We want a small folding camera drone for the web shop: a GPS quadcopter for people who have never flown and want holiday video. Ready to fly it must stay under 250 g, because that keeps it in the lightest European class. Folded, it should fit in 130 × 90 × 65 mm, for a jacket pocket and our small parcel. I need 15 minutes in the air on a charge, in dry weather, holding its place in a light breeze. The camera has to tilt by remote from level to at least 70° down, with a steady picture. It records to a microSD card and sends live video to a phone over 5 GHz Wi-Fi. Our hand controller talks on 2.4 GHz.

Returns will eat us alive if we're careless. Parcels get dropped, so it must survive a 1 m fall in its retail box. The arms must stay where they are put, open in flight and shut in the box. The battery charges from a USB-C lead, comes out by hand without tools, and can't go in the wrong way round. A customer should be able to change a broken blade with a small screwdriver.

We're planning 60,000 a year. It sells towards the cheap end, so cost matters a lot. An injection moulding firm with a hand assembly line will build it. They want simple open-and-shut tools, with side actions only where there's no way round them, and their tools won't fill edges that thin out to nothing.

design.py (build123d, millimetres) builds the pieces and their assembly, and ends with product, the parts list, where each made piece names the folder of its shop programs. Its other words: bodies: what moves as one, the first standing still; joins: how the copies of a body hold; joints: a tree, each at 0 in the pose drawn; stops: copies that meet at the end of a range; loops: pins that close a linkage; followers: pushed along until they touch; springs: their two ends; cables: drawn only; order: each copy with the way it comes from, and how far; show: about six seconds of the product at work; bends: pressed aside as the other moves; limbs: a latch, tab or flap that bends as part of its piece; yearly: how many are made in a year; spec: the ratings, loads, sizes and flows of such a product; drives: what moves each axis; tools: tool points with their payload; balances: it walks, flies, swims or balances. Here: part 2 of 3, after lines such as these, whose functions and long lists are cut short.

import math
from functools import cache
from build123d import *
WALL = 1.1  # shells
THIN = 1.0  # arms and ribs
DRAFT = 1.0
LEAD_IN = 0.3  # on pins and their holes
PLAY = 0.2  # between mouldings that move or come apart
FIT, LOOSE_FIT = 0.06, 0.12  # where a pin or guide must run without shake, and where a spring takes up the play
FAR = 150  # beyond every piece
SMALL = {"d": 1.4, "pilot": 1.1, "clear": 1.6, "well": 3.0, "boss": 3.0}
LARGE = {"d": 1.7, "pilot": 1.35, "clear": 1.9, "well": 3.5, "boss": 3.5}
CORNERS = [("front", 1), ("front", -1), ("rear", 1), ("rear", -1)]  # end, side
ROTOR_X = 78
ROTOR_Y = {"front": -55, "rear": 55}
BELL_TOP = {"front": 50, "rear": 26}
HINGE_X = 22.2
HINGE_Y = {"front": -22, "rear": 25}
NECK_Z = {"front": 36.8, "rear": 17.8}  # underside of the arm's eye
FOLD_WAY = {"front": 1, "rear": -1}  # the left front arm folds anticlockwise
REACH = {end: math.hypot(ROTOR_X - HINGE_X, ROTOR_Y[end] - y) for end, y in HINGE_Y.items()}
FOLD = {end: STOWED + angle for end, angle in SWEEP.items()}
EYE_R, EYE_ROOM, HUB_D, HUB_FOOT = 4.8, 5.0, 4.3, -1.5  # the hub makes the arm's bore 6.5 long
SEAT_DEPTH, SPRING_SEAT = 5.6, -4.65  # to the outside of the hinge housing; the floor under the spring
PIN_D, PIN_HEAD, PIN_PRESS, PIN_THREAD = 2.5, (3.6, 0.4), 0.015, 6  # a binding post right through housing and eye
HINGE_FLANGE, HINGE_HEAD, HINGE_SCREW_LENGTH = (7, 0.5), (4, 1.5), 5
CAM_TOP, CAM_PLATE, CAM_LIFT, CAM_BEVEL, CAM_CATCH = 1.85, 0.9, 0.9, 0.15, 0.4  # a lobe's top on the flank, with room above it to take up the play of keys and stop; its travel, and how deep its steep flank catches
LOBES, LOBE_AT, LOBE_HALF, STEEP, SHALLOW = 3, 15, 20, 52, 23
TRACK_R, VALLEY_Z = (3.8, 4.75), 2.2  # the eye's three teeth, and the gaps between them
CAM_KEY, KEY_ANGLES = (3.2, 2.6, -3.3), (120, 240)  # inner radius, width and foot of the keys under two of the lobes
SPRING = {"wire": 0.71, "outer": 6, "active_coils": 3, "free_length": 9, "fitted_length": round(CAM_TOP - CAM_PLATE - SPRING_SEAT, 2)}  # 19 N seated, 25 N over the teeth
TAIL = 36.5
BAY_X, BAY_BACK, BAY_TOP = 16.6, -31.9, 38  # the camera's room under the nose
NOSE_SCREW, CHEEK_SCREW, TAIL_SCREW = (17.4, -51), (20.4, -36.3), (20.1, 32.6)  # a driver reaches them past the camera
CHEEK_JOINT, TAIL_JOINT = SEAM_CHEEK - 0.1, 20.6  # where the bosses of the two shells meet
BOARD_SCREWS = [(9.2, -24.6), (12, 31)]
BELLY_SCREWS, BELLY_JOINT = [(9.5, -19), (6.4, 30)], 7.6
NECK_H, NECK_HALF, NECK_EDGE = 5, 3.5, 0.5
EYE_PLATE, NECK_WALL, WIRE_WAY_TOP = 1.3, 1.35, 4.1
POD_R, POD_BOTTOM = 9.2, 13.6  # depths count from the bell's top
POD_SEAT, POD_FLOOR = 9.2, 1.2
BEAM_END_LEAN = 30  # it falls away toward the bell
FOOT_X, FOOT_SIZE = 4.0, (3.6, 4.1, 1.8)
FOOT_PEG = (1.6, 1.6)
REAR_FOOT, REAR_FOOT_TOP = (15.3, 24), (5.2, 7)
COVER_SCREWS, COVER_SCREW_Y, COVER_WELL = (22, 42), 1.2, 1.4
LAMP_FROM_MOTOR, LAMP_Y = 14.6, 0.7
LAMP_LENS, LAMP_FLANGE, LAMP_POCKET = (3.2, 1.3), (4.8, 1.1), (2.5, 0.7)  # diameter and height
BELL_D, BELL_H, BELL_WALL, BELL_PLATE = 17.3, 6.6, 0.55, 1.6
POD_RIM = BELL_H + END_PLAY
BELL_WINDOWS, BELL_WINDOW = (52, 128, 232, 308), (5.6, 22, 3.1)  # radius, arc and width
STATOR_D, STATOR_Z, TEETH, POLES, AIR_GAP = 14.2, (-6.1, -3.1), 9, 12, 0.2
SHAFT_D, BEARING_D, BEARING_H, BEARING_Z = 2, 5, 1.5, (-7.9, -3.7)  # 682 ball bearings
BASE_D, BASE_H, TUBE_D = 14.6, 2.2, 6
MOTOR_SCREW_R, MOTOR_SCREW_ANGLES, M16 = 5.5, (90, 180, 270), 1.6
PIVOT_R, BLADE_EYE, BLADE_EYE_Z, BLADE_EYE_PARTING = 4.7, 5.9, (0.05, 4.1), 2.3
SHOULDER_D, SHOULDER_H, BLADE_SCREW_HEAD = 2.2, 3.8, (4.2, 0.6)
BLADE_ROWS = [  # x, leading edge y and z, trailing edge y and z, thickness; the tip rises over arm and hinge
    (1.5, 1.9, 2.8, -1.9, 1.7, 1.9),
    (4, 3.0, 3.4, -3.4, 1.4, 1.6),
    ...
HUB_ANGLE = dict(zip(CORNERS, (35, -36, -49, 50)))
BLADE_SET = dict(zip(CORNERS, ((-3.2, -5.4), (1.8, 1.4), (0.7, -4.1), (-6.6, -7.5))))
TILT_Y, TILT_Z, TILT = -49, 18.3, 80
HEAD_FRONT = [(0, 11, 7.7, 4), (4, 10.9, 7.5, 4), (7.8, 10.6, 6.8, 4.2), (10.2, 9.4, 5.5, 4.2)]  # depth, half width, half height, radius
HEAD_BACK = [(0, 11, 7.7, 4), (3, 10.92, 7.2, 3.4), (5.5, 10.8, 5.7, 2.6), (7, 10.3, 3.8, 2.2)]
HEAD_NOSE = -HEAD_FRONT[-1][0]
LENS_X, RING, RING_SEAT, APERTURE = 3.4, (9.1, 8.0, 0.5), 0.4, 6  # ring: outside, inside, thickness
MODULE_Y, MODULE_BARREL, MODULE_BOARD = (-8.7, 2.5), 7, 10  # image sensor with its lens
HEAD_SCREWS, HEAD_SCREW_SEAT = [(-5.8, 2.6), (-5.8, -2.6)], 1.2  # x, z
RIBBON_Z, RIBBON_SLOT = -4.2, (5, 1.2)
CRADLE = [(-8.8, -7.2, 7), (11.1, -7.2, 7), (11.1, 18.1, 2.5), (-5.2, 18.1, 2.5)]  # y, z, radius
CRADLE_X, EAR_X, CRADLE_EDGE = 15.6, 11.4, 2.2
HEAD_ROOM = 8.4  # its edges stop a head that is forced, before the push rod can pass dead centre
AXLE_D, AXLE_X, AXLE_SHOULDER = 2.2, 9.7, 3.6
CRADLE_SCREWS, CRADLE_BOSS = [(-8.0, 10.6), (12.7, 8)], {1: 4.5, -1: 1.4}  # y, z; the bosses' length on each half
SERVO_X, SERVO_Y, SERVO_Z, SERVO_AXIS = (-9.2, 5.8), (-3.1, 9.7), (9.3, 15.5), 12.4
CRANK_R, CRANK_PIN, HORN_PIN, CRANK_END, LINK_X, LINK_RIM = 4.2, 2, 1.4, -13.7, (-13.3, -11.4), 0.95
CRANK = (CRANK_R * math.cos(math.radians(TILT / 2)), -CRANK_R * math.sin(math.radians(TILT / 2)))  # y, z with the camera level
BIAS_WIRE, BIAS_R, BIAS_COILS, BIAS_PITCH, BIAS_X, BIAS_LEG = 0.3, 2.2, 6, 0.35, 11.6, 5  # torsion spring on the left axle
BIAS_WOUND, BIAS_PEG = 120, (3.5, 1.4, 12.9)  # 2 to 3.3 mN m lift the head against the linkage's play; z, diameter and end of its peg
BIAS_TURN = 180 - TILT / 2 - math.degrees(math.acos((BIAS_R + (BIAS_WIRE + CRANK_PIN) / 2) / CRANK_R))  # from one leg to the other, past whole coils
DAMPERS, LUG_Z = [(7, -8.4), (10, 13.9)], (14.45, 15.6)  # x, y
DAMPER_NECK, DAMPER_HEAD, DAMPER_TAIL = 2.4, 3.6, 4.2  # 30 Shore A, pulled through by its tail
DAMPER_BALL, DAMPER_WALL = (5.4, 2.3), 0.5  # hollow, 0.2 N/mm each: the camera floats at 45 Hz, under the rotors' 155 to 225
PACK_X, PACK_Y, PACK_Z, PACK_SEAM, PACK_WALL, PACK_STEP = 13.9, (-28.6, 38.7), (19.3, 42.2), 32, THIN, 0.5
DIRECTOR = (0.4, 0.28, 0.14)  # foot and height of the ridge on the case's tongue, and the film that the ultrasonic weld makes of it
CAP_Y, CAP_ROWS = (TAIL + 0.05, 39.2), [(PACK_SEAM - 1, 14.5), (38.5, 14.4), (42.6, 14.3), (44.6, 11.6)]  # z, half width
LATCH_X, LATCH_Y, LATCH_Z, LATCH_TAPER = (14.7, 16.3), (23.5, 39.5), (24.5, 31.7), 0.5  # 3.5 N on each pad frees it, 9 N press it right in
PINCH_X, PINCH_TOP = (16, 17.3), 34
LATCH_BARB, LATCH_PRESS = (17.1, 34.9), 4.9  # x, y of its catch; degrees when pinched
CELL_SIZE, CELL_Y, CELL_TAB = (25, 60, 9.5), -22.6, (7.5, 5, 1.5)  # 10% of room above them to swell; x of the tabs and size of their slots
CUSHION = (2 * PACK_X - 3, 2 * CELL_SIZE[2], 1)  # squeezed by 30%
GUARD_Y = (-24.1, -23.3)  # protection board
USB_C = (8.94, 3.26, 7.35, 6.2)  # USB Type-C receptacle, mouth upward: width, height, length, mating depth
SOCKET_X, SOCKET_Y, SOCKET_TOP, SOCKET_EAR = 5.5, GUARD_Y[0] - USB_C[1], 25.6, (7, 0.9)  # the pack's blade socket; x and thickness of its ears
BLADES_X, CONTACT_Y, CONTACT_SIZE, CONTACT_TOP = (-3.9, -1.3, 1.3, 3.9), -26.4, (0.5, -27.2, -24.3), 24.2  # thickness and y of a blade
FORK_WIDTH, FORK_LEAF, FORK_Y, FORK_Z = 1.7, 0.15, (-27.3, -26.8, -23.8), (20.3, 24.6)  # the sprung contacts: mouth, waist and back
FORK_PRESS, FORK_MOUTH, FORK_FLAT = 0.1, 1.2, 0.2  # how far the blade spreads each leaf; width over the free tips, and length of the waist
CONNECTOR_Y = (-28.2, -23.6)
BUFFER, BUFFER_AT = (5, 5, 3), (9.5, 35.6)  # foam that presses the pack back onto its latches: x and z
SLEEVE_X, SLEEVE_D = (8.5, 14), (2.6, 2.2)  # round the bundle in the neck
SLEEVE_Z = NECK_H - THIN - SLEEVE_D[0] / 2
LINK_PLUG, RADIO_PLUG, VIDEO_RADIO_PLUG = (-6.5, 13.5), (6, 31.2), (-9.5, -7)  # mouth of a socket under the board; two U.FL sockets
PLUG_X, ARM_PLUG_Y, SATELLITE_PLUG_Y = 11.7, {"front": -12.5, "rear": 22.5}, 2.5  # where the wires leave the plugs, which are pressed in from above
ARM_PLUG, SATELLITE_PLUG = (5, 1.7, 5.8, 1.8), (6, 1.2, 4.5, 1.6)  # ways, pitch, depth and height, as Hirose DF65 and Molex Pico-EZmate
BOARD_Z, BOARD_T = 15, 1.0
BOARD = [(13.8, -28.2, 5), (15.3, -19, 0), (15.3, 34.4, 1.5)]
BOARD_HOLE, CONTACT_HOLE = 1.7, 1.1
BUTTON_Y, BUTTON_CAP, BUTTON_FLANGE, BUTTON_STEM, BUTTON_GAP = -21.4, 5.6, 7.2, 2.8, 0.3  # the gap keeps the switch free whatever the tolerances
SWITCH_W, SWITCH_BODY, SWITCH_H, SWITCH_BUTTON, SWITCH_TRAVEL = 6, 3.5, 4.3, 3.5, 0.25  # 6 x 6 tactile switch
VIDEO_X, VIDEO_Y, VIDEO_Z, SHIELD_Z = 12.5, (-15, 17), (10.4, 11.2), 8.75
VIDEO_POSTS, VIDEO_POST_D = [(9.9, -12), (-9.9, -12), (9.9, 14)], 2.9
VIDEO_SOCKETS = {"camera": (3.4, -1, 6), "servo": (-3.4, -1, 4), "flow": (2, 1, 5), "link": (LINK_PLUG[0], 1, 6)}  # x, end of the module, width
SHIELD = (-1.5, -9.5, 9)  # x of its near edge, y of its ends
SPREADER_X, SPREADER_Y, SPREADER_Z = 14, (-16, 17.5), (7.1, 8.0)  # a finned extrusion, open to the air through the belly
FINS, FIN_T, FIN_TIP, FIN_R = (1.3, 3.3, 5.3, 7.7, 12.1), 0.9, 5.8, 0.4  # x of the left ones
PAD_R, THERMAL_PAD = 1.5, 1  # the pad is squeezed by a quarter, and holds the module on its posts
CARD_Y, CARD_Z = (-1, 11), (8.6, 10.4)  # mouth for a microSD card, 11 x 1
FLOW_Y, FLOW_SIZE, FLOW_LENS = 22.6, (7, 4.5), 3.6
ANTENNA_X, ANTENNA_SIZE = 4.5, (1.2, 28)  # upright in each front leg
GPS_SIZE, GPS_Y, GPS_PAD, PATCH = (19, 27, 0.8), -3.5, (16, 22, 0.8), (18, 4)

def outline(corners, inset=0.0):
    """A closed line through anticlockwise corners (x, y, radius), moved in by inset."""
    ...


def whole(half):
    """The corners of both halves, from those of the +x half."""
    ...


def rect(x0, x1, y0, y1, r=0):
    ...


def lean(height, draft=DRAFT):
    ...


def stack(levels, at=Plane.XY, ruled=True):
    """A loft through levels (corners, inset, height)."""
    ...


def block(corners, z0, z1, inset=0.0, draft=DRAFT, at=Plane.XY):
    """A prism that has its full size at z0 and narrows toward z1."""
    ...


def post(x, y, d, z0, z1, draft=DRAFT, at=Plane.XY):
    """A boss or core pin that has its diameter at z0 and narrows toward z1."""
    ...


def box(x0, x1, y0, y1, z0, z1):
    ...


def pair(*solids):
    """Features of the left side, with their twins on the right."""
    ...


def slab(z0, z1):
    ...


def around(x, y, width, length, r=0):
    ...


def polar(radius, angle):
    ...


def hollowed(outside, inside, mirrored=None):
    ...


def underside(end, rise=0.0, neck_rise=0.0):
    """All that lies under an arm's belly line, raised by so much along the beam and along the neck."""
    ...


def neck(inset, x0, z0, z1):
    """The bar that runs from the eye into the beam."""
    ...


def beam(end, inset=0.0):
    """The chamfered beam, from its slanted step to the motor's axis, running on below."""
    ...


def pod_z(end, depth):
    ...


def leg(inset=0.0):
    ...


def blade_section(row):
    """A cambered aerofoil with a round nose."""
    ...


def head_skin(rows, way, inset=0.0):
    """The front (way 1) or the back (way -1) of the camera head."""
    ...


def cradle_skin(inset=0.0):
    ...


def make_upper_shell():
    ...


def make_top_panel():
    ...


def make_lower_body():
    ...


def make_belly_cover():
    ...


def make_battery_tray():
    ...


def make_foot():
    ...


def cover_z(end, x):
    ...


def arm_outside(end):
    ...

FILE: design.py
def climb(rise, slope):
    """The degrees that a flank of this slope takes for that rise."""
    return math.degrees(rise / math.tan(math.radians(slope)) / (sum(TRACK_R) / 2))


def cam_sector(flank, base, r0, r1):
    """A piece of face cam between the level base and a flank of (angle, z), whose faces are radial."""
    def section(angle, z):
        return Wire.make_polygon([polar(r, angle) + Vector(0, 0, height) for r, height in ((r0, base), (r1, base), (r1, z), (r0, z))])
    return Solid.make_loft([section(*station) for station in flank], ruled=True)


def eye_teeth(end):
    """They hang under the eye. A lobe of the cam lies against one flank with the arm open, and against the other with it folded."""
    shoulder, crest = CAM_TOP - CAM_BEVEL, CAM_TOP - CAM_LIFT
    knee, middle, half = shoulder - CAM_CATCH, LOBE_AT - FOLD[end] / 2, FOLD[end] / 2 - LOBE_HALF
    flank = [(half + climb(CAM_CATCH, STEEP), shoulder + CAM_CATCH), (half - climb(CAM_CATCH, STEEP), knee), (half - climb(CAM_CATCH, STEEP) - climb(knee - crest, SHALLOW), crest)]
    tooth = cam_sector([(middle - angle, z) for angle, z in flank] + [(middle + angle, z) for angle, z in reversed(flank)], VALLEY_Z + 0.5, TRACK_R[0] - 0.5, EYE_ROOM + 0.5)
    band = post(0, 0, 2 * TRACK_R[1], NECK_H, 0, 0).fuse(post(0, 0, 2 * EYE_ROOM, NECK_H, 0, 0) & box(0, 8, 0.1 - NECK_HALF, 0, 0, NECK_H)) - post(0, 0, 2 * TRACK_R[0], -1, NECK_H + 1, 0)  # the first runs on into the neck's wall
    return [tooth.rotate(Axis.Z, k * 360 / LOBES) & band for k in range(LOBES)]


def wire_way():
    """Open from below: from the neck round the hub, and out between two teeth."""
    first, last = LOBE_AT + 360 / LOBES - LOBE_HALF + 4, LOBE_AT + 360 / LOBES + LOBE_HALF
    half = NECK_HALF - NECK_WALL - 0.05
    entry = block([(2, 0.1, 0), (5.1, 0.1, 0), (7, -0.9, 0), (7, half, 0), (4.2, half, 0), (2, 3, 0)], 1, WIRE_WAY_TOP)
    door = block([(p.X, p.Y, 0) for p in (polar(2.4, first), polar(6, first), polar(6, last), polar(2.4, last))], 1, WIRE_WAY_TOP)
    return (post(0, 0, 2 * TRACK_R[0] - 0.02, 1, WIRE_WAY_TOP, 0.6 * DRAFT) & block(rect(-9, 9, 0.1, 9), 1, NECK_H)).fuse(entry, door)


@cache
def arm_inside(end):
    reach, bottom = REACH[end], pod_z(end, POD_BOTTOM)
    cover_end = reach - POD_R - 0.3
    with BuildPart() as room:
        add([underside(end, WALL, EYE_PLATE) & block(rect(-FAR, cover_end - lean(FAR / 2), -FAR, FAR), 0, -FAR / 2, -lean(FAR / 2), -DRAFT).fuse(box(-FAR, cover_end, -FAR, FAR, 0, 5)), slab(-FAR, bottom)])
        channel = beam(end, THIN) & block(rect(-FAR, cover_end - 0.9, -FAR, FAR), -10, 15)
        add([channel - post(reach, 0, 2 * POD_R + 1.4, pod_z(end, POD_RIM + 1), 15, -BEAM_END_LEAN), neck(NECK_WALL, EYE_ROOM + 1, -1, NECK_H - THIN)])  # the wires' channel
        add([post(0, 0, 2 * EYE_ROOM, 0, VALLEY_Z), block(rect(-FAR, 0, -FAR, FAR), 0, VALLEY_Z), wire_way()])
        add([*eye_teeth(end), post(0, 0, HUB_D, NECK_H - 0.5, HUB_FOOT, 0.5 * DRAFT)], mode=Mode.SUBTRACT)
        add(post(0, 0, PIN_D + FIT + LEAD_IN, HUB_FOOT - 0.05, HUB_FOOT + 0.5, 45))
        add(block(rect(cover_end - 3, reach - BASE_D / 2 - 0.1, -2.1, 2.1), bottom - 1, pod_z(end, POD_RIM + 0.9)))
        add(post(reach, 0, 2 * (POD_R - WALL), bottom - 1, pod_z(end, POD_SEAT + POD_FLOOR)))
        for x in COVER_SCREWS:
            z, r = cover_z(end, x) + COVER_WELL + THIN, SMALL["boss"] / 2
            add(block(rect(x - r, x + r, COVER_SCREW_Y - r, 8, r - 0.1), z, 14, 0, -0.6 * DRAFT), mode=Mode.SUBTRACT)
            add(post(x, COVER_SCREW_Y, SMALL["pilot"] + 0.1, z - 1, z + 5, 0))  # wider in filled nylon
        if end == "front":
            add(leg(), mode=Mode.SUBTRACT)
            add(post(reach + FOOT_X, 0, FOOT_PEG[0], -NECK_Z[end], FOOT_SIZE[2] + FOOT_PEG[1] + PLAY - NECK_Z[end], 0))
    return room.part


def make_front_left_arm():
    return hollowed(arm_outside("front"), arm_inside("front"))


def make_front_right_arm():
    return hollowed(arm_outside("front"), arm_inside("front"), Plane.XZ)


def make_rear_left_arm():
    return hollowed(arm_outside("rear"), arm_inside("rear"), Plane.XZ)


def make_rear_right_arm():
    return hollowed(arm_outside("rear"), arm_inside("rear"))


@cache
def arm_cover_outside(end):
    lamp_x = REACH[end] - LAMP_FROM_MOTOR
    with BuildPart() as cover:
        add([beam(end), neck(0, 0, -6, NECK_H)])
        add(underside(end, WALL, EYE_PLATE), mode=Mode.INTERSECT)
        split(bisect_by=Plane.YZ.offset(REACH[end] - POD_R - 0.3 - PLAY), keep=Keep.BOTTOM)
        add(post(0, 0, 2 * EYE_ROOM + 0.1, -7, NECK_H, -0.6 * DRAFT), mode=Mode.SUBTRACT)
        add(block(around(EYE_ROOM + 2.2, 0, 1.6, 2 * (NECK_HALF - NECK_WALL) - PLAY), 1, EYE_PLATE + 0.4))  # spigot in the arm's neck
        for x in COVER_SCREWS:
            z = cover_z(end, x)
            add(post(x, COVER_SCREW_Y, SMALL["well"] + 1.6, z + COVER_WELL + THIN, z - 1, -DRAFT))
            add(post(x, COVER_SCREW_Y, SMALL["clear"], z - 1, z + 4, 0), mode=Mode.SUBTRACT)
        z = cover_z(end, lamp_x)
        add(post(lamp_x, LAMP_Y, LAMP_FLANGE[0] + 0.6, z + LAMP_LENS[1], z - 1, -DRAFT))
        add(post(lamp_x, LAMP_Y, LAMP_LENS[0] + 0.1, z - 2, z + 4, 0), mode=Mode.SUBTRACT)
    return cover.part


@cache
def arm_cover_inside(end):
    with BuildPart() as room:
        add(underside(end))
        for x in COVER_SCREWS:
            add(post(x, COVER_SCREW_Y, SMALL["well"], cover_z(end, x) + COVER_WELL, cover_z(end, x) - 2, -DRAFT))
    return room.part


def make_front_left_cover():
    return hollowed(arm_cover_outside("front"), arm_cover_inside("front"))


def make_front_right_cover():
    return hollowed(arm_cover_outside("front"), arm_cover_inside("front"), Plane.XZ)


def make_rear_left_cover():
    return hollowed(arm_cover_outside("rear"), arm_cover_inside("rear"), Plane.XZ)


def make_rear_right_cover():
    return hollowed(arm_cover_outside("rear"), arm_cover_inside("rear"))


def make_detent_cam():
    """A ring on the arm's hub with three lobes; the first lies along +x."""
    (inner, width, foot), base, shoulder = CAM_KEY, CAM_TOP - CAM_PLATE, CAM_TOP - CAM_BEVEL
    flank = [(LOBE_HALF + climb(shoulder - base - 0.1, STEEP), base + 0.1), (LOBE_HALF, shoulder), (LOBE_HALF - climb(CAM_BEVEL, SHALLOW), CAM_TOP)]
    lobe = cam_sector([(-angle, z) for angle, z in flank] + flank[::-1], base, inner, EYE_ROOM + 0.5) & post(0, 0, 2 * TRACK_R[1], 0, NECK_H, 0)
    key = rect(inner, TRACK_R[1] - PLAY, -width / 2, width / 2)
    with BuildPart() as cam:
        with BuildSketch(Plane.XY.offset(base)):
            Circle(TRACK_R[0] - 0.1)
        extrude(amount=CAM_PLATE)
        with PolarLocations(0, LOBES):
            add(lobe)
        with Locations(*[Rot(0, 0, angle) for angle in KEY_ANGLES]):
            add(stack([(key, 0, base), (key, lean(foot - base, 0.5 * DRAFT), foot + 0.6), (key, LEAD_IN, foot)]))
        Hole((HUB_D + LOOSE_FIT) / 2)
        chamfer(cam.faces().sort_by(Axis.Z)[-1].inner_wires()[0].edges(), LEAD_IN)
    return cam.part


def make_detent_spring():
    with BuildPart() as spring:
        with BuildSketch():
            Circle(SPRING["outer"] / 2)
            Circle(SPRING["outer"] / 2 - SPRING["wire"], mode=Mode.SUBTRACT)
        extrude(amount=SPRING["fitted_length"])
    return spring.part


def make_lamp_lens():
    top = LAMP_LENS[1] + LAMP_FLANGE[1]
    with BuildPart() as lens:
        add([post(0, 0, LAMP_LENS[0], LAMP_LENS[1], 0), post(0, 0, LAMP_FLANGE[0], LAMP_LENS[1], top)])
        fillet(lens.edges().sort_by(Axis.Z)[0], 0.3)
        add(post(0, 0, LAMP_POCKET[0], top, top - LAMP_POCKET[1]), mode=Mode.SUBTRACT)
    return lens.part


def blade(hand):
    low, top = BLADE_EYE_Z
    with BuildPart() as piece:
        add(Solid.make_loft([blade_section(row) for row in BLADE_ROWS]))
        with BuildSketch(Plane.XZ):
            r = BLADE_EYE / 2
            Polygon((0, low), (r - 0.05, low), (r, BLADE_EYE_PARTING), (r - 0.05, top), (0, top), align=None)
        revolve(axis=Axis.Z)
        with Locations((0, 0, top + 1)):
            CounterBoreHole((SHOULDER_D + 0.15) / 2, (BLADE_SCREW_HEAD[0] + PLAY) / 2, top + 1 - SHOULDER_H + 0.1)
        if hand < 0:
            mirror(about=Plane.XZ, mode=Mode.REPLACE)
    return piece.part


def make_anticlockwise_blade():
    return blade(1)


def make_clockwise_blade():
    return blade(-1)


# ---------------------------------------------------------------- camera

ALONG_Y = Plane((0, 0, 0), (1, 0, 0), (0, -1, 0))  # sketches in (x, z); heights run toward the nose


def axle_holes():
    return post(0, 0, AXLE_D + LOOSE_FIT, AXLE_X - 0.5, 13, 0, Plane.YZ)


@cache
def camera_front_outside():
    depth, (_, w, h, r) = -HEAD_NOSE, HEAD_FRONT[0]
    with BuildPart() as shell:
        add([head_skin(HEAD_FRONT, 1), block(rect(-w, w, -h, h, r), 0.2, -2, 0.5, 0, ALONG_Y)])
        add([post(LENS_X, 0, RING[0] + 0.1, depth - RING_SEAT, depth + 1, 0, ALONG_Y), post(LENS_X, 0, APERTURE, 7, depth, 0, ALONG_Y)], mode=Mode.SUBTRACT)
    return shell.part


@cache
def camera_front_inside():
    depth = -HEAD_NOSE
    with BuildPart() as room:
        add([box(-FAR, FAR, 0, FAR, -FAR, FAR), head_skin(HEAD_FRONT, 1, WALL), *pair(axle_holes())])
        add(post(LENS_X, 0, MODULE_BARREL + 2 * WALL, 6.2, depth, -DRAFT, ALONG_Y), mode=Mode.SUBTRACT)  # seat of the lens barrel
        add(post(LENS_X, 0, MODULE_BARREL + 0.1, -MODULE_Y[0], 4, -0.6 * DRAFT, ALONG_Y))
        for x, z in HEAD_SCREWS:
            add(post(x, z, SMALL["boss"], 0, depth, -0.6 * DRAFT, ALONG_Y), mode=Mode.SUBTRACT)
            add(post(x, z, SMALL["pilot"], -1, 5, 0, ALONG_Y))
        for x in (-1, 6):  # ribs that locate the back
            rib = block(rect(x - 0.5, x + 0.5, 5.3, 9), -1.1, depth - 1, 0, -DRAFT, ALONG_Y).cut(block(rect(x - 2, x + 2, 6.35, 12), 0.2, -3, 0, -DRAFT, ALONG_Y))
            add([rib, rib.mirror(Plane.XY)], mode=Mode.SUBTRACT)
    return room.part


def make_camera_front():
    return hollowed(camera_front_outside(), camera_front_inside())


@cache
def camera_back_outside():
    with BuildPart() as shell:
        add([head_skin(HEAD_BACK, -1), *pair(post(*CRANK, CRANK_PIN, -AXLE_X, CRANK_END, 0, Plane.YZ))])  # for the push rod and the bias spring
        for x, z in HEAD_SCREWS:
            add([post(x, z, SMALL["well"], -HEAD_SCREW_SEAT, -9, -DRAFT, ALONG_Y), post(x, z, SMALL["clear"], 1, -3, 0, ALONG_Y)], mode=Mode.SUBTRACT)
        add(block(around(LENS_X, RIBBON_Z, *RIBBON_SLOT, 0.4), -3, -9, 0, -DRAFT, ALONG_Y), mode=Mode.SUBTRACT)
    return shell.part


@cache
def camera_back_inside():
    x = HEAD_SCREWS[0][0]
    with BuildPart() as room:
        add([box(-FAR, FAR, -FAR, 0, -FAR, FAR), head_skin(HEAD_BACK, -1, WALL), *pair(axle_holes())])
        add(block(rect(x - 2.4, x + 2.4, -9, 9), 0, -8, 0, -DRAFT, ALONG_Y), mode=Mode.SUBTRACT)
        add([block(around(LENS_X + dx, 0, THIN, 18), -MODULE_Y[1] - PLAY, -8, 0, -DRAFT, ALONG_Y) for dx in (-3.6, 3.6)], mode=Mode.SUBTRACT)  # they back the module in a knock
    return room.part


def make_camera_back():
    return hollowed(camera_back_outside(), camera_back_inside())


def make_lens_ring():
    with BuildPart() as ring:
        with BuildSketch():
            Circle(RING[0] / 2)
            Circle(RING[1] / 2, mode=Mode.SUBTRACT)
        extrude(amount=RING[2])
    return ring.part


@cache
def cradle_outside(side):
    """Either half of the cradle, drawn on the +x side."""
    with BuildPart() as half:
        add(cradle_skin())
        for (x, y), wall in zip(DAMPERS, (CRADLE[3][0] + 0.5, CRADLE[2][0] - 0.5)):
            tip = y + math.copysign(DAMPER_NECK, y)
            add(block(rect(min(wall, tip), max(wall, tip), *LUG_Z), -1, x + 2, -lean(x + 1, 0.6 * DRAFT), 0.6 * DRAFT, Plane.YZ))
            with BuildSketch(Plane.XY.offset(LUG_Z[0] - 0.5)):
                SlotCenterPoint((x + 2, y), (x, y), DAMPER_NECK - 0.1)
            extrude(amount=2, mode=Mode.SUBTRACT)
        for (y, z), wall in zip(CRADLE_SCREWS, (CRADLE[3][0] + 1, CRADLE[2][0] - 2)):
            tip = y + math.copysign(1.9, y)
            add(block(rect(min(wall, tip), max(wall, tip), z - 1.9, z + 1.9, 1.7), -1, CRADLE_BOSS[side], at=Plane.YZ))
            add(post(y, z, SMALL["pilot" if side > 0 else "clear"] + 0.07, 6, -1.5, 0.6 * DRAFT, Plane.YZ), mode=Mode.SUBTRACT)
    return half.part


@cache
def cradle_inside(side):
    (y0, y1), (z0, z1), back = SERVO_Y, SERVO_Z, CRADLE[2][0]
    with BuildPart() as room:
        add([box(-FAR, 0, -FAR, FAR, -FAR, FAR), cradle_skin(WALL)])
        add(block(rect(-20, HEAD_ROOM, -20, HEAD_ROOM), EAR_X, -1, 0, -DRAFT, Plane.YZ))
        add(block(rect(0, 20, -20, 5.5), 7, -1, 0, -DRAFT, Plane.YZ))  # for the ribbon's loop
        if side < 0:
            add(block(rect(y1 - 1, 20, SERVO_AXIS - 0.4, SERVO_AXIS + 1.6), 4.5, -1, 0, -DRAFT, Plane.YZ))  # for the servo's lead
        middle = (SERVO_AXIS - WALL / 2, SERVO_AXIS + WALL / 2)
        ribs = [rect(-9, y0 + 0.9, z0 - 0.1 - WALL, z0 - 0.1), rect(y1 - 3, back, z0 - 0.1 - WALL, z0 - 0.1), rect(-9, y0 - 0.15, *middle),
                rect(y0, y0 + WALL, z1 + 0.15, 19), rect(y1 - 3, y1 - 3 + WALL, z1 + 0.15, 19)]  # the servo's nest
        add([block(rib, 0, CRADLE_X, 0, -0.5 * DRAFT, Plane.YZ) for rib in ribs], mode=Mode.SUBTRACT)
        add(block(rect(y1 - 2, back, *middle), abs(SERVO_X[side > 0]) + 0.1, CRADLE_X, 0, -DRAFT, Plane.YZ), mode=Mode.SUBTRACT)
        add([post(0, 0, AXLE_SHOULDER, HEAD_FRONT[0][1] + PLAY, CRADLE_X, -DRAFT, Plane.YZ), post(0, 0, AXLE_D, AXLE_X + LEAD_IN, CRADLE_X, 0, Plane.YZ),
             post(0, 0, AXLE_D, AXLE_X + LEAD_IN, AXLE_X, 45, Plane.YZ)], mode=Mode.SUBTRACT)
        if side > 0:
            z, d, x = BIAS_PEG
            add(post(-BIAS_R - (BIAS_WIRE + d) / 2, z, d, x, CRADLE_X, 0, Plane.YZ), mode=Mode.SUBTRACT)
    return room.part


def make_cradle_left():
    return hollowed(cradle_outside(1), cradle_inside(1))


def make_cradle_right():
    return hollowed(cradle_outside(-1), cradle_inside(-1), Plane.YZ)


def make_push_rod():
    with BuildPart() as rod:
        with BuildSketch():
            with Locations((0, SERVO_AXIS / 2)):
                Rectangle(1.8, SERVO_AXIS)
            for y, pin in ((0, CRANK_PIN), (SERVO_AXIS, HORN_PIN)):
                with Locations((0, y)):
                    Circle(pin / 2 + LINK_RIM)
                    Circle((pin + LOOSE_FIT) / 2, mode=Mode.SUBTRACT)
        extrude(amount=LINK_X[1] - LINK_X[0])
    return rod.part


def bias_legs():
    """Root and direction of the leg on the cradle's peg, and of the leg on the head's pin."""
    far, spoke = BIAS_X + BIAS_PITCH * (BIAS_COILS + BIAS_TURN / 360), Vector(0, -BIAS_R, 0)
    return (spoke + Vector(far, 0, 0), Vector(0, 0, 1)), (spoke.rotate(Axis.X, BIAS_TURN) + Vector(BIAS_X, 0, 0), Vector(0, 0, -1).rotate(Axis.X, BIAS_TURN))


def make_bias_spring():
    legs = bias_legs()
    with BuildPart() as spring:
        with BuildSketch(Plane.YZ.offset(BIAS_X - BIAS_WIRE / 2 - 0.02)):
            Circle(BIAS_R + BIAS_WIRE / 2 + 0.02)
            Circle(BIAS_R - BIAS_WIRE / 2 - 0.02, mode=Mode.SUBTRACT)
        extrude(amount=legs[0][0].X - BIAS_X + BIAS_WIRE + 0.04)
        for root, way in legs:
            with BuildSketch(Plane(root, z_dir=way)):
                Circle(BIAS_WIRE / 2)
            extrude(amount=BIAS_LEG)
    return spring.part


def damper_ball(inset, z0, z1):
    """The neck from z0 to z1 with its bulge; inset by the wall, it is the hollow."""
    r, middle, (across, high) = DAMPER_NECK / 2, (BAY_TOP - TILT_Z - LUG_Z[1]) / 2, DAMPER_BALL
    side = [(r, middle - high / 2, 0.15), (across / 2, middle - high / 2 + 0.2, 0.95), (across / 2, middle + high / 2 - 0.2, 0.95), (r, middle + high / 2, 0.15)]
    corners = [(-inset, z0 - inset, 0), (r, z0 - inset, 0), *side, (r, z1 + inset, 0), (-inset, z1 + inset, 0)]
    return Solid.revolve(Plane.XZ * Face(outline(corners, inset)), 360, Axis.Z)


def damper_hollow():
    return damper_ball(DAMPER_WALL, LUG_Z[0] - LUG_Z[1] - 4, BAY_TOP - TILT_Z - LUG_Z[1] + WALL)


def make_damper():
    lug, gap = LUG_Z[1] - LUG_Z[0], BAY_TOP - TILT_Z - LUG_Z[1]
    head, top = DAMPER_HEAD / 2, gap + WALL
    with BuildPart() as damper:
        add(damper_ball(0, -lug - 0.5, top + 0.2))
        with BuildSketch(Plane.XZ):
            Polygon((0, top), (head, top), (head, top + 0.4), (0.7, top + 1.4), (0.6, top + DAMPER_TAIL), (0, top + DAMPER_TAIL), align=None)
            for z, high in ((-lug - 0.9, 0.9), (0, DAMPER_WALL), (gap - DAMPER_WALL, DAMPER_WALL)):  # its head, and the collars on lug and plate
                with Locations((0, z)):
                    Rectangle(head, high, align=Align.MIN)
        revolve(axis=Axis.Z)
        add(damper_hollow(), mode=Mode.SUBTRACT)
    return damper.part


# ---------------------------------------------------------------- battery

def pack(inset, z_from, z_to):
    """Half of the battery's case, from just past its seam to its rounded face."""
    way = math.copysign(1, z_to - z_from)
    half = block(rect(-PACK_X, PACK_X, *PACK_Y, 2), z_from, z_to - way * inset, inset, 0.6 * DRAFT)
    return half.fillet((1.8 if way > 0 else 1.2) - inset, half.faces().sort_by(Axis.Z)[-1 if way > 0 else 0].edges())


def pinch_pad():
    return block(rect(*PINCH_X, TAIL + 0.3, LATCH_Y[1], 0.45), LATCH_Z[1] - 1, PINCH_TOP, 0.04, 0.6 * DRAFT)

@cache
def battery_case_outside():
    (inner, outer), (root, tip), (barb, catch) = LATCH_X, LATCH_Y, LATCH_BARB
    latch = [(PACK_X - 0.5, root - 3.5, 0), (outer, root - 1.5, 0), (outer, catch - 2.6, 0), (barb, catch - 0.3, 0), (barb, catch, 0), (outer, catch, 0), (outer, TAIL + 0.3, 0),
             (PINCH_X[1], TAIL + 0.3, 0.4), (PINCH_X[1], tip, 0.6), (inner + LATCH_TAPER, tip, 0.3), (inner, root, 0.4), (PACK_X - 0.5, root, 0)]
    with BuildPart() as case:
        add([pack(0, PACK_SEAM + 1, PACK_Z[0]), *pair(block(latch, LATCH_Z[1], LATCH_Z[0], 0, 0.6 * DRAFT), pinch_pad())])
        add(block(rect(-SOCKET_X, SOCKET_X, PACK_Y[0] - 2, GUARD_Y[1]), CONTACT_TOP + 0.6, PACK_Z[0] - 1, -0.1, -DRAFT), mode=Mode.SUBTRACT)
    return case.part


@cache
def battery_case_inside():
    with BuildPart() as room:
        add(slab(PACK_SEAM, FAR))
        add(block(rect(-PACK_X, PACK_X, *PACK_Y, 2), PACK_SEAM - 0.5, PACK_SEAM + PACK_STEP, PACK_WALL / 2 + 0.03), mode=Mode.SUBTRACT)  # tongue of the ultrasonic joint, as welded
        add([pack(PACK_WALL, PACK_SEAM + 1, PACK_Z[0]), *pair(box(PACK_X + 0.05, FAR, -FAR, FAR, LATCH_Z[1], FAR))])
        add(pair(pinch_pad()), mode=Mode.SUBTRACT)
        behind = SOCKET_Y + SOCKET_EAR[1] + 0.1
        add(pair(block(rect(SOCKET_X + 0.3, SOCKET_EAR[0] + 1, behind, behind + WALL), SOCKET_TOP, PACK_Z[0], 0, -0.6 * DRAFT)), mode=Mode.SUBTRACT)  # they take the blades' push on the socket's ears
    return room.part


def battery_case_core():
    """The inside as it is moulded: the tongue is lower, and carries the energy director that the lid stands on until it melts."""
    (foot, height, film), plan, middle = DIRECTOR, rect(-PACK_X, PACK_X, *PACK_Y, 2), 0.75 * PACK_WALL + 0.01
    z = PACK_SEAM + PACK_STEP - film
    ridge = stack([(plan, middle - foot / 2, z), (plan, middle - 0.02, z + height)]) - stack([(plan, middle + foot / 2, z), (plan, middle + 0.02, z + height)])
    return battery_case_inside() + block(plan, z, z + 1) - ridge


def make_battery_case():
    return hollowed(battery_case_outside(), battery_case_inside())


def usb_mouth():
    return around(0, GUARD_Y[0] - USB_C[1] / 2, *USB_C[:2], 1.4)


@cache
def battery_lid_outside():
    with BuildPart() as lid:
        add([pack(0, PACK_SEAM - 1, PACK_Z[1]), stack([(rect(-w, w, CAP_Y[0] + lean(z - CAP_ROWS[0][0], 0.6), CAP_Y[1] - lean(z - CAP_ROWS[0][0]), 0.6), 0, z) for z, w in CAP_ROWS])])
    return lid.part


@cache
def battery_lid_inside():
    with BuildPart() as room:
        add([slab(-FAR, PACK_SEAM), pack(PACK_WALL, PACK_SEAM - 1, PACK_Z[1])])
        add(block(rect(-PACK_X, PACK_X, *PACK_Y, 2), PACK_SEAM - 0.5, PACK_SEAM + PACK_STEP, PACK_WALL / 2 - 0.02))
        add(block(usb_mouth(), PACK_Z[1] - 3, PACK_Z[1] + 0.1, -0.1, 0.6 * DRAFT))
    return room.part


def make_battery_lid():
    return hollowed(battery_lid_outside(), battery_lid_inside())


# ---------------------------------------------------------------- boards and pads

def make_flight_board():
    with BuildPart() as board:
        with BuildSketch():
            add(Face(outline(whole(BOARD))))
            for places, d in ((BOARD_SCREWS, BOARD_HOLE), ([(x, CONTACT_Y) for x in BLADES_X if x > 0], CONTACT_HOLE)):
                with Locations(*[(side * x, y) for x, y in places for side in (1, -1)]):
                    Circle(d / 2, mode=Mode.SUBTRACT)
        extrude(amount=BOARD_T)
    return board.part


def spreader_section():
    """Corners (x, z, radius) of the extrusion."""
    low, top = SPREADER_Z
    fins = [(x + dx * FIN_T / 2, z) for x in sorted(side * x for x in FINS for side in (1, -1)) for dx, z in ((-1, low), (-1, FIN_TIP), (1, FIN_TIP), (1, low))]
    return [(x, z, FIN_R) for x, z in ((-SPREADER_X, low), *fins, (SPREADER_X, low), (SPREADER_X, top), (-SPREADER_X, top))]


def make_heat_spreader():
    with BuildPart() as sink:
        with BuildSketch(Plane.XZ.offset(-SPREADER_Y[1])):
            add(Face(outline(spreader_section())))
        extrude(amount=SPREADER_Y[1] - SPREADER_Y[0])
        with Locations(*[(x, y, SPREADER_Z[1]) for x, y in VIDEO_POSTS]):
            Hole(SMALL["clear"] / 2)
    return sink.part


def pad(width, length, thickness):
    with BuildPart() as piece:
        with BuildSketch():
            RectangleRounded(width, length, PAD_R)
        extrude(amount=thickness)
    return piece.part


def make_thermal_pad():
    return pad(VIDEO_X - 2 - SHIELD[0], SHIELD[2] - SHIELD[1] - 1, THERMAL_PAD)


def make_foam_pad():
    return pad(*GPS_PAD)


def tab_slots():
    return twins([(CELL_TAB[0], way * CELL_SIZE[2] / 2) for way in (1, -1)])


def make_cell_cushion():
    with BuildPart() as cushion:
        add(pad(*CUSHION))
        with BuildSketch():
            with Locations(*tab_slots()):
                SlotOverall(*CELL_TAB[1:])
        extrude(amount=CUSHION[2], mode=Mode.SUBTRACT)
    return cushion.part


def make_battery_buffer():
    return pad(*BUFFER)


# ---------------------------------------------------------------- bought parts

def turned(*profile):
    with BuildPart() as piece:
        with BuildSketch(Plane.XZ):
            Polygon(*profile, align=None)
        revolve(axis=Axis.Z)
    return piece.part


def ring(outer, inner, z0, z1):
    return turned((inner / 2, z0), (outer / 2, z0), (outer / 2, z1), (inner / 2, z1))


def cross_headed(body, top, size):
    with BuildPart() as screw:
        add(body)
        for angle in (0, 90):
            with Locations(Location((0, 0, top), (0, 0, angle))):
                Box(size, size / 4, size / 2, mode=Mode.SUBTRACT)
    return screw.part


def make_tapping_screw(d, length):
    r, head, high = d / 2, 0.95 * d, 0.83 * d
    return cross_headed(turned((0, -length), (0.1 * d, -length), (r, 0.8 * d - length), (r, 0), (head, 0), (head, 0.58 * high), (0.66 * d, high), (0, high)), high, d)


def make_motor_screw():
    return cross_headed(turned((0, -3), (0.6, -3), (M16 / 2, -2.8), (M16 / 2, 0), (1.6, 0), (1.6, 0.6), (1, 1.3), (0, 1.3)), 1.3, M16)  # ISO 7045


def make_blade_screw():
    r, top = BLADE_SCREW_HEAD[0] / 2, SHOULDER_H + BLADE_SCREW_HEAD[1]
    body = turned((0, -BELL_PLATE), (M16 / 2, -BELL_PLATE), (M16 / 2, 0), (SHOULDER_D / 2, 0), (SHOULDER_D / 2, SHOULDER_H), (r, SHOULDER_H), (r, top - 0.2), (r - 0.3, top), (0, top))
    return cross_headed(body, top, 2)


def make_hinge_pin():
    r, (head, high), top = PIN_D / 2, PIN_HEAD, SEAT_DEPTH + NECK_H
    return turned((0, 0), (head / 2, 0), (head / 2, high), (r, high), (r, top - LEAD_IN), (r - 0.1, top), (M16 / 2, top), (M16 / 2, top - PIN_THREAD), (0, top - PIN_THREAD))


def make_hinge_screw():
    (flange, thick), (head, high), length = HINGE_FLANGE, HINGE_HEAD, HINGE_SCREW_LENGTH
    top = thick + high
    body = turned((0, -length), (0.6, -length), (M16 / 2, 0.2 - length), (M16 / 2, 0), (flange / 2, 0), (flange / 2, thick), (head / 2, thick), (head / 2, top - LEAD_IN), (head / 2 - LEAD_IN, top), (0, top))
    return cross_headed(body, top, 2)


def make_motor_base():
    (low, high), bore = BEARING_Z, BEARING_D / 2
    with BuildPart() as base:
        add(turned((bore, -POD_SEAT), (BASE_D / 2, -POD_SEAT), (BASE_D / 2, BASE_H - POD_SEAT), (TUBE_D / 2 + 0.3, BASE_H - POD_SEAT), (TUBE_D / 2 + 0.3, STATOR_Z[0]), (TUBE_D / 2, STATOR_Z[0]),
                   (TUBE_D / 2, high + BEARING_H), (bore, high + BEARING_H), (bore, high), (bore - 0.3, high), (bore - 0.3, low + BEARING_H), (bore, low + BEARING_H)))
        with Locations(*[polar(MOTOR_SCREW_R, angle) for angle in MOTOR_SCREW_ANGLES]):
            Hole(M16 / 2)
    return base.part


def make_stator():
    with BuildPart() as stator:
        with BuildSketch(Plane.XY.offset(STATOR_Z[0])):
            Circle(STATOR_D / 2)
            Circle(STATOR_D / 2 - 0.5, mode=Mode.SUBTRACT)
            with PolarLocations(STATOR_D / 2, TEETH, 180 / TEETH):
                Rectangle(2, 1, mode=Mode.SUBTRACT)
            with PolarLocations(5, TEETH):
                Rectangle(3.6, 1.1)
            Circle(TUBE_D / 2 + 0.6)
            Circle(TUBE_D / 2, mode=Mode.SUBTRACT)
        extrude(amount=STATOR_Z[1] - STATOR_Z[0])
    return stator.part


def make_windings():
    low, high = STATOR_Z
    with BuildPart() as coils:
        with BuildSketch(Plane.YZ.offset(3.8)):
            with Locations((0, (low + high) / 2)):
                RectangleRounded(2.6, high - low + 1.5, 1)
                Rectangle(1.1, high - low, mode=Mode.SUBTRACT)
        coil = extrude(amount=2.6, mode=Mode.PRIVATE)
        with PolarLocations(0, TEETH):
            add(coil)
        add(ring(8.4, 7.2, low - 0.6, low - 0.2))  # the links from coil to coil
    return coils.part


def make_bearing_outer():
    return turned((1.45, 0.1), (2.15, 0.1), (2.15, 0), (BEARING_D / 2, 0), (BEARING_D / 2, BEARING_H), (2.15, BEARING_H), (2.15, BEARING_H - 0.1), (1.45, BEARING_H - 0.1))


def make_bearing_inner():
    return ring(2.8, SHAFT_D, 0, BEARING_H)


def make_bell():
    r, hub = BELL_D / 2, BEARING_Z[1] + BEARING_H
    radius, arc, width = BELL_WINDOW
    with BuildPart() as bell:
        add(turned((SHAFT_D / 2, 0), (r - 0.5, 0), (r, -0.5), (r, -BELL_H), (r - BELL_WALL, -BELL_H), (r - BELL_WALL, -BELL_PLATE), (1.4, -BELL_PLATE), (1.4, hub), (SHAFT_D / 2, hub)))
        with BuildSketch():
            for angle in BELL_WINDOWS:
                SlotArc(Edge.make_circle(radius, start_angle=angle - arc / 2, end_angle=angle + arc / 2), width)
            with PolarLocations(PIVOT_R, 2):
                Circle(M16 / 2)
        extrude(amount=-BELL_PLATE, mode=Mode.SUBTRACT)
    return bell.part


def make_magnets():
    with BuildPart() as magnets:
        with BuildSketch(Plane.XY.offset(STATOR_Z[0] - 0.3)):
            Circle(BELL_D / 2 - BELL_WALL)
            Circle(STATOR_D / 2 + AIR_GAP, mode=Mode.SUBTRACT)
            with PolarLocations(STATOR_D / 2 + AIR_GAP, POLES):
                Rectangle(1.3, 0.6, mode=Mode.SUBTRACT)
        extrude(amount=STATOR_Z[1] - STATOR_Z[0] + 0.6)
    return magnets.part


def make_motor_shaft():
    r, z = SHAFT_D / 2, BEARING_Z[0]
    return turned((0, z - 0.75), (r, z - 0.75), (r, z - 0.45), (0.75, z - 0.45), (0.75, z), (r, z), (r, -0.15), (r - 0.15, 0), (0, 0))


def make_shaft_clip():
    with BuildPart() as clip:
        add(ring(2.9, 1.5, BEARING_Z[0] - 0.4, BEARING_Z[0]))
        add(box(0, 2, -0.6, 0.6, -POD_SEAT, 0), mode=Mode.SUBTRACT)
    return clip.part


def make_servo_case():
    with BuildPart() as case:
        add(block(rect(*SERVO_Y, *SERVO_Z, 0.4), *SERVO_X, draft=0, at=Plane.YZ))
        add(post(0, SERVO_AXIS, 2.7, SERVO_X[0] - 1, SERVO_X[0] + 2, 0, Plane.YZ), mode=Mode.SUBTRACT)
    return case.part


def make_servo_horn():
    tip = Vector(CRANK[0], SERVO_AXIS + CRANK[1])
    with BuildPart() as horn:
        with BuildSketch(Plane.YZ.offset(LINK_X[1] + 0.2)):
            SlotCenterPoint((tip + Vector(0, SERVO_AXIS)) / 2, tip, 2.5)
            with Locations((0, SERVO_AXIS)):
                Circle(1.7)
        extrude(amount=1.2)
        add([post(0, SERVO_AXIS, 2.6, LINK_X[1] + 1, SERVO_X[0] + 1.9, 0, Plane.YZ), post(tip.X, tip.Y, HORN_PIN, LINK_X[1] + 1, CRANK_END, 0, Plane.YZ)])
    return horn.part


def make_camera_module():
    front, back = MODULE_Y
    with BuildPart() as module:
        add([post(0, 0, MODULE_BARREL, -front, 0, 0, ALONG_Y), box(-4.2, 4.2, -2.5, back - 1, -4.2, 4.2), box(-MODULE_BOARD / 2, MODULE_BOARD / 2, back - 1, back, -MODULE_BOARD / 2, MODULE_BOARD / 2)])
        add(post(0, 0, 4, -front, -front - 0.6, 60, ALONG_Y), mode=Mode.SUBTRACT)
    return module.part


def make_lens_window():
    return turned((0, 0), (RING[1] / 2 - 0.05, 0), (RING[1] / 2 - 0.05, RING_SEAT), (0, RING_SEAT))


def make_lamp():
    with BuildPart() as lamp:
        add([box(-2, 2, -1.6, 1.6, 0, 0.6), box(-0.9, 0.9, -0.7, 0.7, -0.6, 0)])
    return lamp.part


def make_wire_sleeve():
    return ring(*SLEEVE_D, *SLEEVE_X)


def make_video_module():
    low, top = VIDEO_Z
    with BuildPart() as module:
        with BuildSketch(Plane.XY.offset(low)):
            add(Face(outline(rect(-VIDEO_X, VIDEO_X, *VIDEO_Y, 1.5))))
            with Locations(*VIDEO_POSTS):
                Circle((VIDEO_POST_D + 0.1) / 2, mode=Mode.SUBTRACT)
        extrude(amount=top - low)
        add(box(SHIELD[0], VIDEO_X - 1, SHIELD[1], SHIELD[2], SHIELD_Z, low))  # shield over encoder and radio
        add(box(-VIDEO_X, SHIELD[0] - 0.5, CARD_Y[0] - 0.3, CARD_Y[1] + 0.3, CARD_Z[0] + 0.1, low))
        add(box(-VIDEO_X, SHIELD[0] - 1.2, CARD_Y[0] + 0.4, CARD_Y[1] - 0.4, CARD_Z[0] + 0.3, CARD_Z[0] + 1.4), mode=Mode.SUBTRACT)  # microSD socket
        add([block(around(x, VIDEO_Y[way > 0] - way * 1.6, width, 3.2), low, low - 1.5, draft=0) for x, way, width in VIDEO_SOCKETS.values()])
        add(post(*VIDEO_RADIO_PLUG, 2, low, low - 1.5, 0))  # U.FL socket with the antenna's plug
    return module.part


def make_flow_camera():
    side, height = FLOW_SIZE
    with BuildPart() as camera:
        add([box(-side / 2, side / 2, -side / 2, side / 2, 0, height), post(0, 0, FLOW_LENS, 0, -0.8, 0)])
    return camera.part


def make_antenna():
    with BuildPart() as antenna:
        Cylinder(ANTENNA_SIZE[0] / 2, ANTENNA_SIZE[1], align=(Align.CENTER, Align.CENTER, Align.MIN))
    return antenna.part


def socket_width(kind):
    ways, pitch, _, _ = kind
    return (ways - 1) * pitch + 3.8


def make_plug(kind):
    """Its wires leave toward +x at the origin; one cut corner keys it."""
    half, (_, _, depth, height) = socket_width(kind) / 2 - 0.8, kind
    with BuildPart() as plug:
        with BuildSketch(Plane.XY.offset(0.3)):
            Polygon((0, -half), (0, half), (1.8 - depth, half), (0.8 - depth, half - 1), (0.8 - depth, -half), align=None)
        extrude(amount=height - 0.3)
    return plug.part


def make_socket(kind):
    half, (_, _, depth, height) = socket_width(kind) / 2, kind
    with BuildPart() as socket:
        add(box(-depth, 0, -half, half, 0, height))
        add(make_plug(kind), mode=Mode.SUBTRACT)
    return socket.part


def make_satellite_module():
    width, length, thickness = GPS_SIZE
    with BuildPart() as module:
        Box(width, length, thickness, align=(Align.CENTER, Align.CENTER, Align.MIN))
        with BuildSketch(Plane.XY.offset(thickness)):
            with Locations((0, -4)):
                RectangleRounded(PATCH[0], PATCH[0], 1.5)
        extrude(amount=PATCH[1])
        add([box(-9, 2, 6, 12.8, thickness, thickness + 2), box(4.5, 7.5, 9, 12, thickness, thickness + 1)])  # receiver and compass
    return module.part


def make_switch_body():
    with BuildPart() as body:
        Box(SWITCH_W, SWITCH_W, SWITCH_BODY, align=(Align.CENTER, Align.CENTER, Align.MIN))
        with GridLocations(0, 4.5, 1, 2):
            Box(9, 0.7, 0.3, align=(Align.CENTER, Align.CENTER, Align.MIN))
        add(post(0, 0, SWITCH_BUTTON + 0.2, SWITCH_BODY - 0.8 - SWITCH_TRAVEL, SWITCH_H, 0), mode=Mode.SUBTRACT)
    return body.part


def make_switch_button():
    return turned((0, SWITCH_BODY - 0.8), (SWITCH_BUTTON / 2, SWITCH_BODY - 0.8), (SWITCH_BUTTON / 2, SWITCH_H), (0, SWITCH_H))


def make_contact(x=0.0):
    (thickness, front, back), foot = CONTACT_SIZE, BOARD_Z + BOARD_T + THIN
    half = thickness / 2
    with BuildPart() as contact:
        with BuildSketch(Plane.XY.offset(foot)):
            Polygon((x - half, front), (x + half, front), (x + half, back - 0.6), (x + 0.08, back), (x - 0.08, back), (x - half, back - 0.6), align=None)  # bevelled where it enters
        extrude(amount=CONTACT_TOP - foot)
        add(box(x - half, x + half, CONTACT_Y - 0.45, CONTACT_Y + 0.45, BOARD_Z - 1, foot))
    return contact.part


def make_contact_fork():
    """Two leaves, drawn free, that flare toward the blade and grip it at their waist."""
    (mouth, waist, back), wide, grip = FORK_Y, FORK_WIDTH / 2, CONTACT_SIZE[0] / 2 - FORK_PRESS
    tip, flat = FORK_MOUTH / 2, FORK_FLAT / 2
    with BuildPart() as fork:
        with BuildSketch(Plane.XY.offset(FORK_Z[0])):
            Polygon((0, back), (0, back - FORK_LEAF), (wide - FORK_LEAF, back - FORK_LEAF), (grip, waist + flat), (grip, waist - flat), (tip - FORK_LEAF, mouth), (tip, mouth),
                    (grip + FORK_LEAF, waist - flat), (grip + FORK_LEAF, waist + flat), (wide, back - FORK_LEAF), (wide, back), align=None)
            mirror(about=Plane.YZ)
        extrude(amount=FORK_Z[1] - FORK_Z[0])
    return fork.part


def make_battery_connector():
    with BuildPart() as connector:
        add(box(-SOCKET_X, SOCKET_X, *CONNECTOR_Y, BOARD_Z + BOARD_T, PACK_Z[0] - PLAY))
        add([make_contact(x) for x in BLADES_X], mode=Mode.SUBTRACT)
    return connector.part


def make_protection_board():
    (front, back), floor, mouth, (_, _, length, mating) = GUARD_Y, PACK_Z[0] + PACK_WALL, PACK_Z[1] - 0.1, USB_C
    with BuildPart() as board:
        add(box(-PACK_X + 1.6, PACK_X - 1.6, front, back, floor, PACK_Z[1] - PACK_WALL - 0.4))
        add([box(-SOCKET_X, SOCKET_X, SOCKET_Y, back, PACK_Z[0] + 0.1, SOCKET_TOP), box(-SOCKET_EAR[0], SOCKET_EAR[0], SOCKET_Y, SOCKET_Y + SOCKET_EAR[1], floor + 0.2, SOCKET_TOP)])
        add(box(-4, 4, front - 1.2, front, SOCKET_TOP + 2, PACK_SEAM + 1))  # charger and cut-off
        add([box(x - FORK_WIDTH / 2, x + FORK_WIDTH / 2, PACK_Y[0], FORK_Y[2], PACK_Z[0], CONTACT_TOP + 0.6) for x in BLADES_X], mode=Mode.SUBTRACT)
        add(block(usb_mouth(), mouth, mouth - length, draft=0))
        add(block(usb_mouth(), mouth, mouth - mating, 0.3, 0), mode=Mode.SUBTRACT)
        add(block(around(0, front - USB_C[1] / 2, 6.7, 0.7), mouth - length, mouth - 1.75, draft=0))  # its tongue
    return board.part


def make_cell():
    width, length, height = CELL_SIZE
    with BuildPart() as cell:
        add(block(rect(-width / 2, width / 2, 0, height, 1.5), 0, -length, draft=0, at=ALONG_Y))
        fillet(cell.faces().sort_by(Axis.Y)[-1].edges(), 1)
    return cell.part


# ---------------------------------------------------------------- places

def hand(end, side):
    """1 where the arm folds anticlockwise and its rotor turns clockwise, seen from above."""
    return side * FOLD_WAY[end]


def heading(end, side):
    return math.degrees(math.atan2(ROTOR_Y[end] - HINGE_Y[end], side * (ROTOR_X - HINGE_X)))


def hinge_place(end, side):
    return Pos(side * HINGE_X, HINGE_Y[end], NECK_Z[end])


def arm_place(end, side, x=0.0, y=0.0, z=0.0):
    return hinge_place(end, side) * Rot(0, 0, heading(end, side)) * Pos(x, y * hand(end, side), z)


def motor_place(end, side):
    return arm_place(end, side, REACH[end], 0, pod_z(end, 0))


def rotor_place(end, side):
    return Pos(side * ROTOR_X, ROTOR_Y[end], BELL_TOP[end]) * Rot(0, 0, HUB_ANGLE[end, side])


def blade_place(end, side, k):
    return rotor_place(end, side) * Rot(0, 0, 180 * k) * Pos(PIVOT_R, 0) * Rot(0, 0, BLADE_SET[end, side][k])


def lamp_place(end, side, z=0.0):
    x = REACH[end] - LAMP_FROM_MOTOR
    return arm_place(end, side, x, LAMP_Y, cover_z(end, x) + z)


def plug_place(side, y):
    return Pos(side * PLUG_X, y, BOARD_Z + BOARD_T) * Rot(0, 0, 90 - side * 90)


def twins(places):
    return [(side * x, y) for x, y in places for side in (1, -1)]


UPWARD = Rot(180, 0, 0)  # a screw driven from below
FORWARD = Rot(90, 0, 0)  # its +z toward the nose
CAMERA = Pos(0, TILT_Y, TILT_Z)

if __name__ == "__main__":
    small_5, small_6, large_6 = make_tapping_screw(SMALL["d"], 5), make_tapping_screw(SMALL["d"], 6), make_tapping_screw(LARGE["d"], 6)
    cam, spring, pin, foot, lens, lamp, damper = make_detent_cam(), make_detent_spring(), make_hinge_pin(), make_foot(), make_lamp_lens(), make_lamp(), make_damper()
    base, stator, windings, bell, magnets = make_motor_base(), make_stator(), make_windings(), make_bell(), make_magnets()
    shaft, clip, outer_ring, inner_ring, motor_screw = make_motor_shaft(), make_shaft_clip(), make_bearing_outer(), make_bearing_inner(), make_motor_screw()
    clockwise, anticlockwise, blade_screw = make_clockwise_blade(), make_anticlockwise_blade(), make_blade_screw()
    cell, contact, fork, buffer, antenna, sleeve = make_cell(), make_contact(), make_contact_fork(), make_battery_buffer(), make_antenna(), make_wire_sleeve()
    hinge_screw, arm_socket, arm_plug = make_hinge_screw(), make_socket(ARM_PLUG), make_plug(ARM_PLUG)
    switch = Pos(0, BUTTON_Y, BOARD_Z) * UPWARD
    assembly = Compound(children=[
        Location() * make_lower_body(),  # Lower body-1
        Location() * make_upper_shell(),  # Upper shell-1
        Location() * make_top_panel(),  # Top panel-1
        Location() * make_belly_cover(),  # Belly cover-1
        Location() * make_battery_tray(),  # Battery tray-1
        *[Pos(x, y, z - THIN) * UPWARD * large_6 for place, z in ((CHEEK_SCREW, CHEEK_JOINT), (TAIL_SCREW, TAIL_JOINT)) for x, y in twins([place])],  # Shell screw
        *[Pos(x, y, BAY_TOP) * UPWARD * small_5 for x, y in twins([NOSE_SCREW])],  # Nose screw
        *[Pos(x, y, BELLY_JOINT - WALL) * UPWARD * small_5 for x, y in twins(BELLY_SCREWS)],  # Belly screw
        *[Pos(x, y, BOARD_Z + BOARD_T + THIN) * small_6 for x, y in twins(BOARD_SCREWS)],  # Board screw
        *[hinge_place(*c) * Pos(0, 0, -SEAT_DEPTH) * pin for c in CORNERS],  # Hinge pin
        *[hinge_place(*c) * Pos(0, 0, NECK_H) * hinge_screw for c in CORNERS],  # Hinge screw
        *[hinge_place(*c) * Pos(0, 0, SPRING_SEAT) * spring for c in CORNERS],  # Detent spring
        *[arm_place(*c) * Rot(0, 0, hand(*c) * LOBE_AT) * cam for c in CORNERS],  # Detent cam
        arm_place("front", 1) * make_front_left_arm(),  # Front left arm-1
        arm_place("front", -1) * make_front_right_arm(),  # Front right arm-1
        arm_place("rear", 1) * make_rear_left_arm(),  # Rear left arm-1
        arm_place("rear", -1) * make_rear_right_arm(),  # Rear right arm-1
        arm_place("front", 1) * make_front_left_cover(),  # Front left cover-1
        arm_place("front", -1) * make_front_right_cover(),  # Front right cover-1
        arm_place("rear", 1) * make_rear_left_cover(),  # Rear left cover-1
        arm_place("rear", -1) * make_rear_right_cover(),  # Rear right cover-1
        *[arm_place(*c, x, COVER_SCREW_Y, cover_z(c[0], x) + COVER_WELL) * UPWARD * small_5 for c in CORNERS for x in COVER_SCREWS],  # Cover screw
        *[lamp_place(*c) * lens for c in CORNERS],  # Lamp lens
        *[lamp_place(*c, LAMP_LENS[1] + LAMP_FLANGE[1]) * lamp for c in CORNERS],  # Lamp
        *[arm_place(*c, 0, 0, SLEEVE_Z) * Rot(0, 90, 0) * sleeve for c in CORNERS],  # Wire sleeve
        *[arm_place("front", side, REACH["front"] + FOOT_X, 0, -NECK_Z["front"]) * foot for side in (1, -1)],  # Foot
        *[Pos(x, y, 0) * foot for x, y in twins([REAR_FOOT])],  # Foot
        *[motor_place(*c) * base for c in CORNERS],  # Motor base
        *[motor_place(*c) * stator for c in CORNERS],  # Stator
        *[motor_place(*c) * windings for c in CORNERS],  # Windings
        *[motor_place(*c) * Pos(0, 0, z) * outer_ring for c in CORNERS for z in BEARING_Z],  # Bearing outer ring
        *[rotor_place(*c) * Pos(0, 0, z) * inner_ring for c in CORNERS for z in BEARING_Z],  # Bearing inner ring
        *[rotor_place(*c) * bell for c in CORNERS],  # Bell
        *[rotor_place(*c) * magnets for c in CORNERS],  # Magnets
        *[rotor_place(*c) * shaft for c in CORNERS],  # Motor shaft
        *[rotor_place(*c) * clip for c in CORNERS],  # Shaft clip
        *[motor_place(*c) * Pos(polar(MOTOR_SCREW_R, a)) * Pos(0, 0, -POD_SEAT - POD_FLOOR) * UPWARD * motor_screw for c in CORNERS for a in MOTOR_SCREW_ANGLES],  # Motor screw
        *[blade_place(*c, k) * clockwise for c in CORNERS if hand(*c) > 0 for k in (0, 1)],  # Clockwise blade
        *[blade_place(*c, k) * anticlockwise for c in CORNERS if hand(*c) < 0 for k in (0, 1)],  # Anticlockwise blade
        *[blade_place(*c, k) * blade_screw for c in CORNERS for k in (0, 1)],  # Blade screw
        CAMERA * make_camera_front(),  # Camera front-1
        CAMERA * make_camera_back(),  # Camera back-1
        CAMERA * Pos(LENS_X, 0, 0) * make_camera_module(),  # Camera module-1
        CAMERA * Pos(LENS_X, HEAD_NOSE + RING_SEAT, 0) * FORWARD * make_lens_ring(),  # Lens ring-1
        CAMERA * Pos(LENS_X, HEAD_NOSE + RING_SEAT, 0) * FORWARD * make_lens_window(),  # Lens window-1
        *[CAMERA * Pos(x, HEAD_SCREW_SEAT, z) * FORWARD * UPWARD * small_5 for x, z in HEAD_SCREWS],  # Camera screw
        CAMERA * make_cradle_left(),  # Cradle left-1
        CAMERA * make_cradle_right(),  # Cradle right-1
        *[CAMERA * Pos(-CRADLE_BOSS[-1], y, z) * Rot(0, -90, 0) * small_5 for y, z in CRADLE_SCREWS],  # Cradle screw
        CAMERA * make_servo_case(),  # Servo case-1
        CAMERA * make_servo_horn(),  # Servo horn-1
        CAMERA * Pos(LINK_X[0], *CRANK) * Location(Plane.YZ) * make_push_rod(),  # Push rod-1
        CAMERA * make_bias_spring(),  # Bias spring-1
        *[CAMERA * Pos(x, y, LUG_Z[1]) * damper for x, y in twins(DAMPERS)],  # Damper
        Pos(0, 0, BOARD_Z) * make_flight_board(),  # Flight board-1
        Location() * make_battery_connector(),  # Battery connector-1
        *[Pos(x, 0, 0) * contact for x in BLADES_X],  # Contact blade
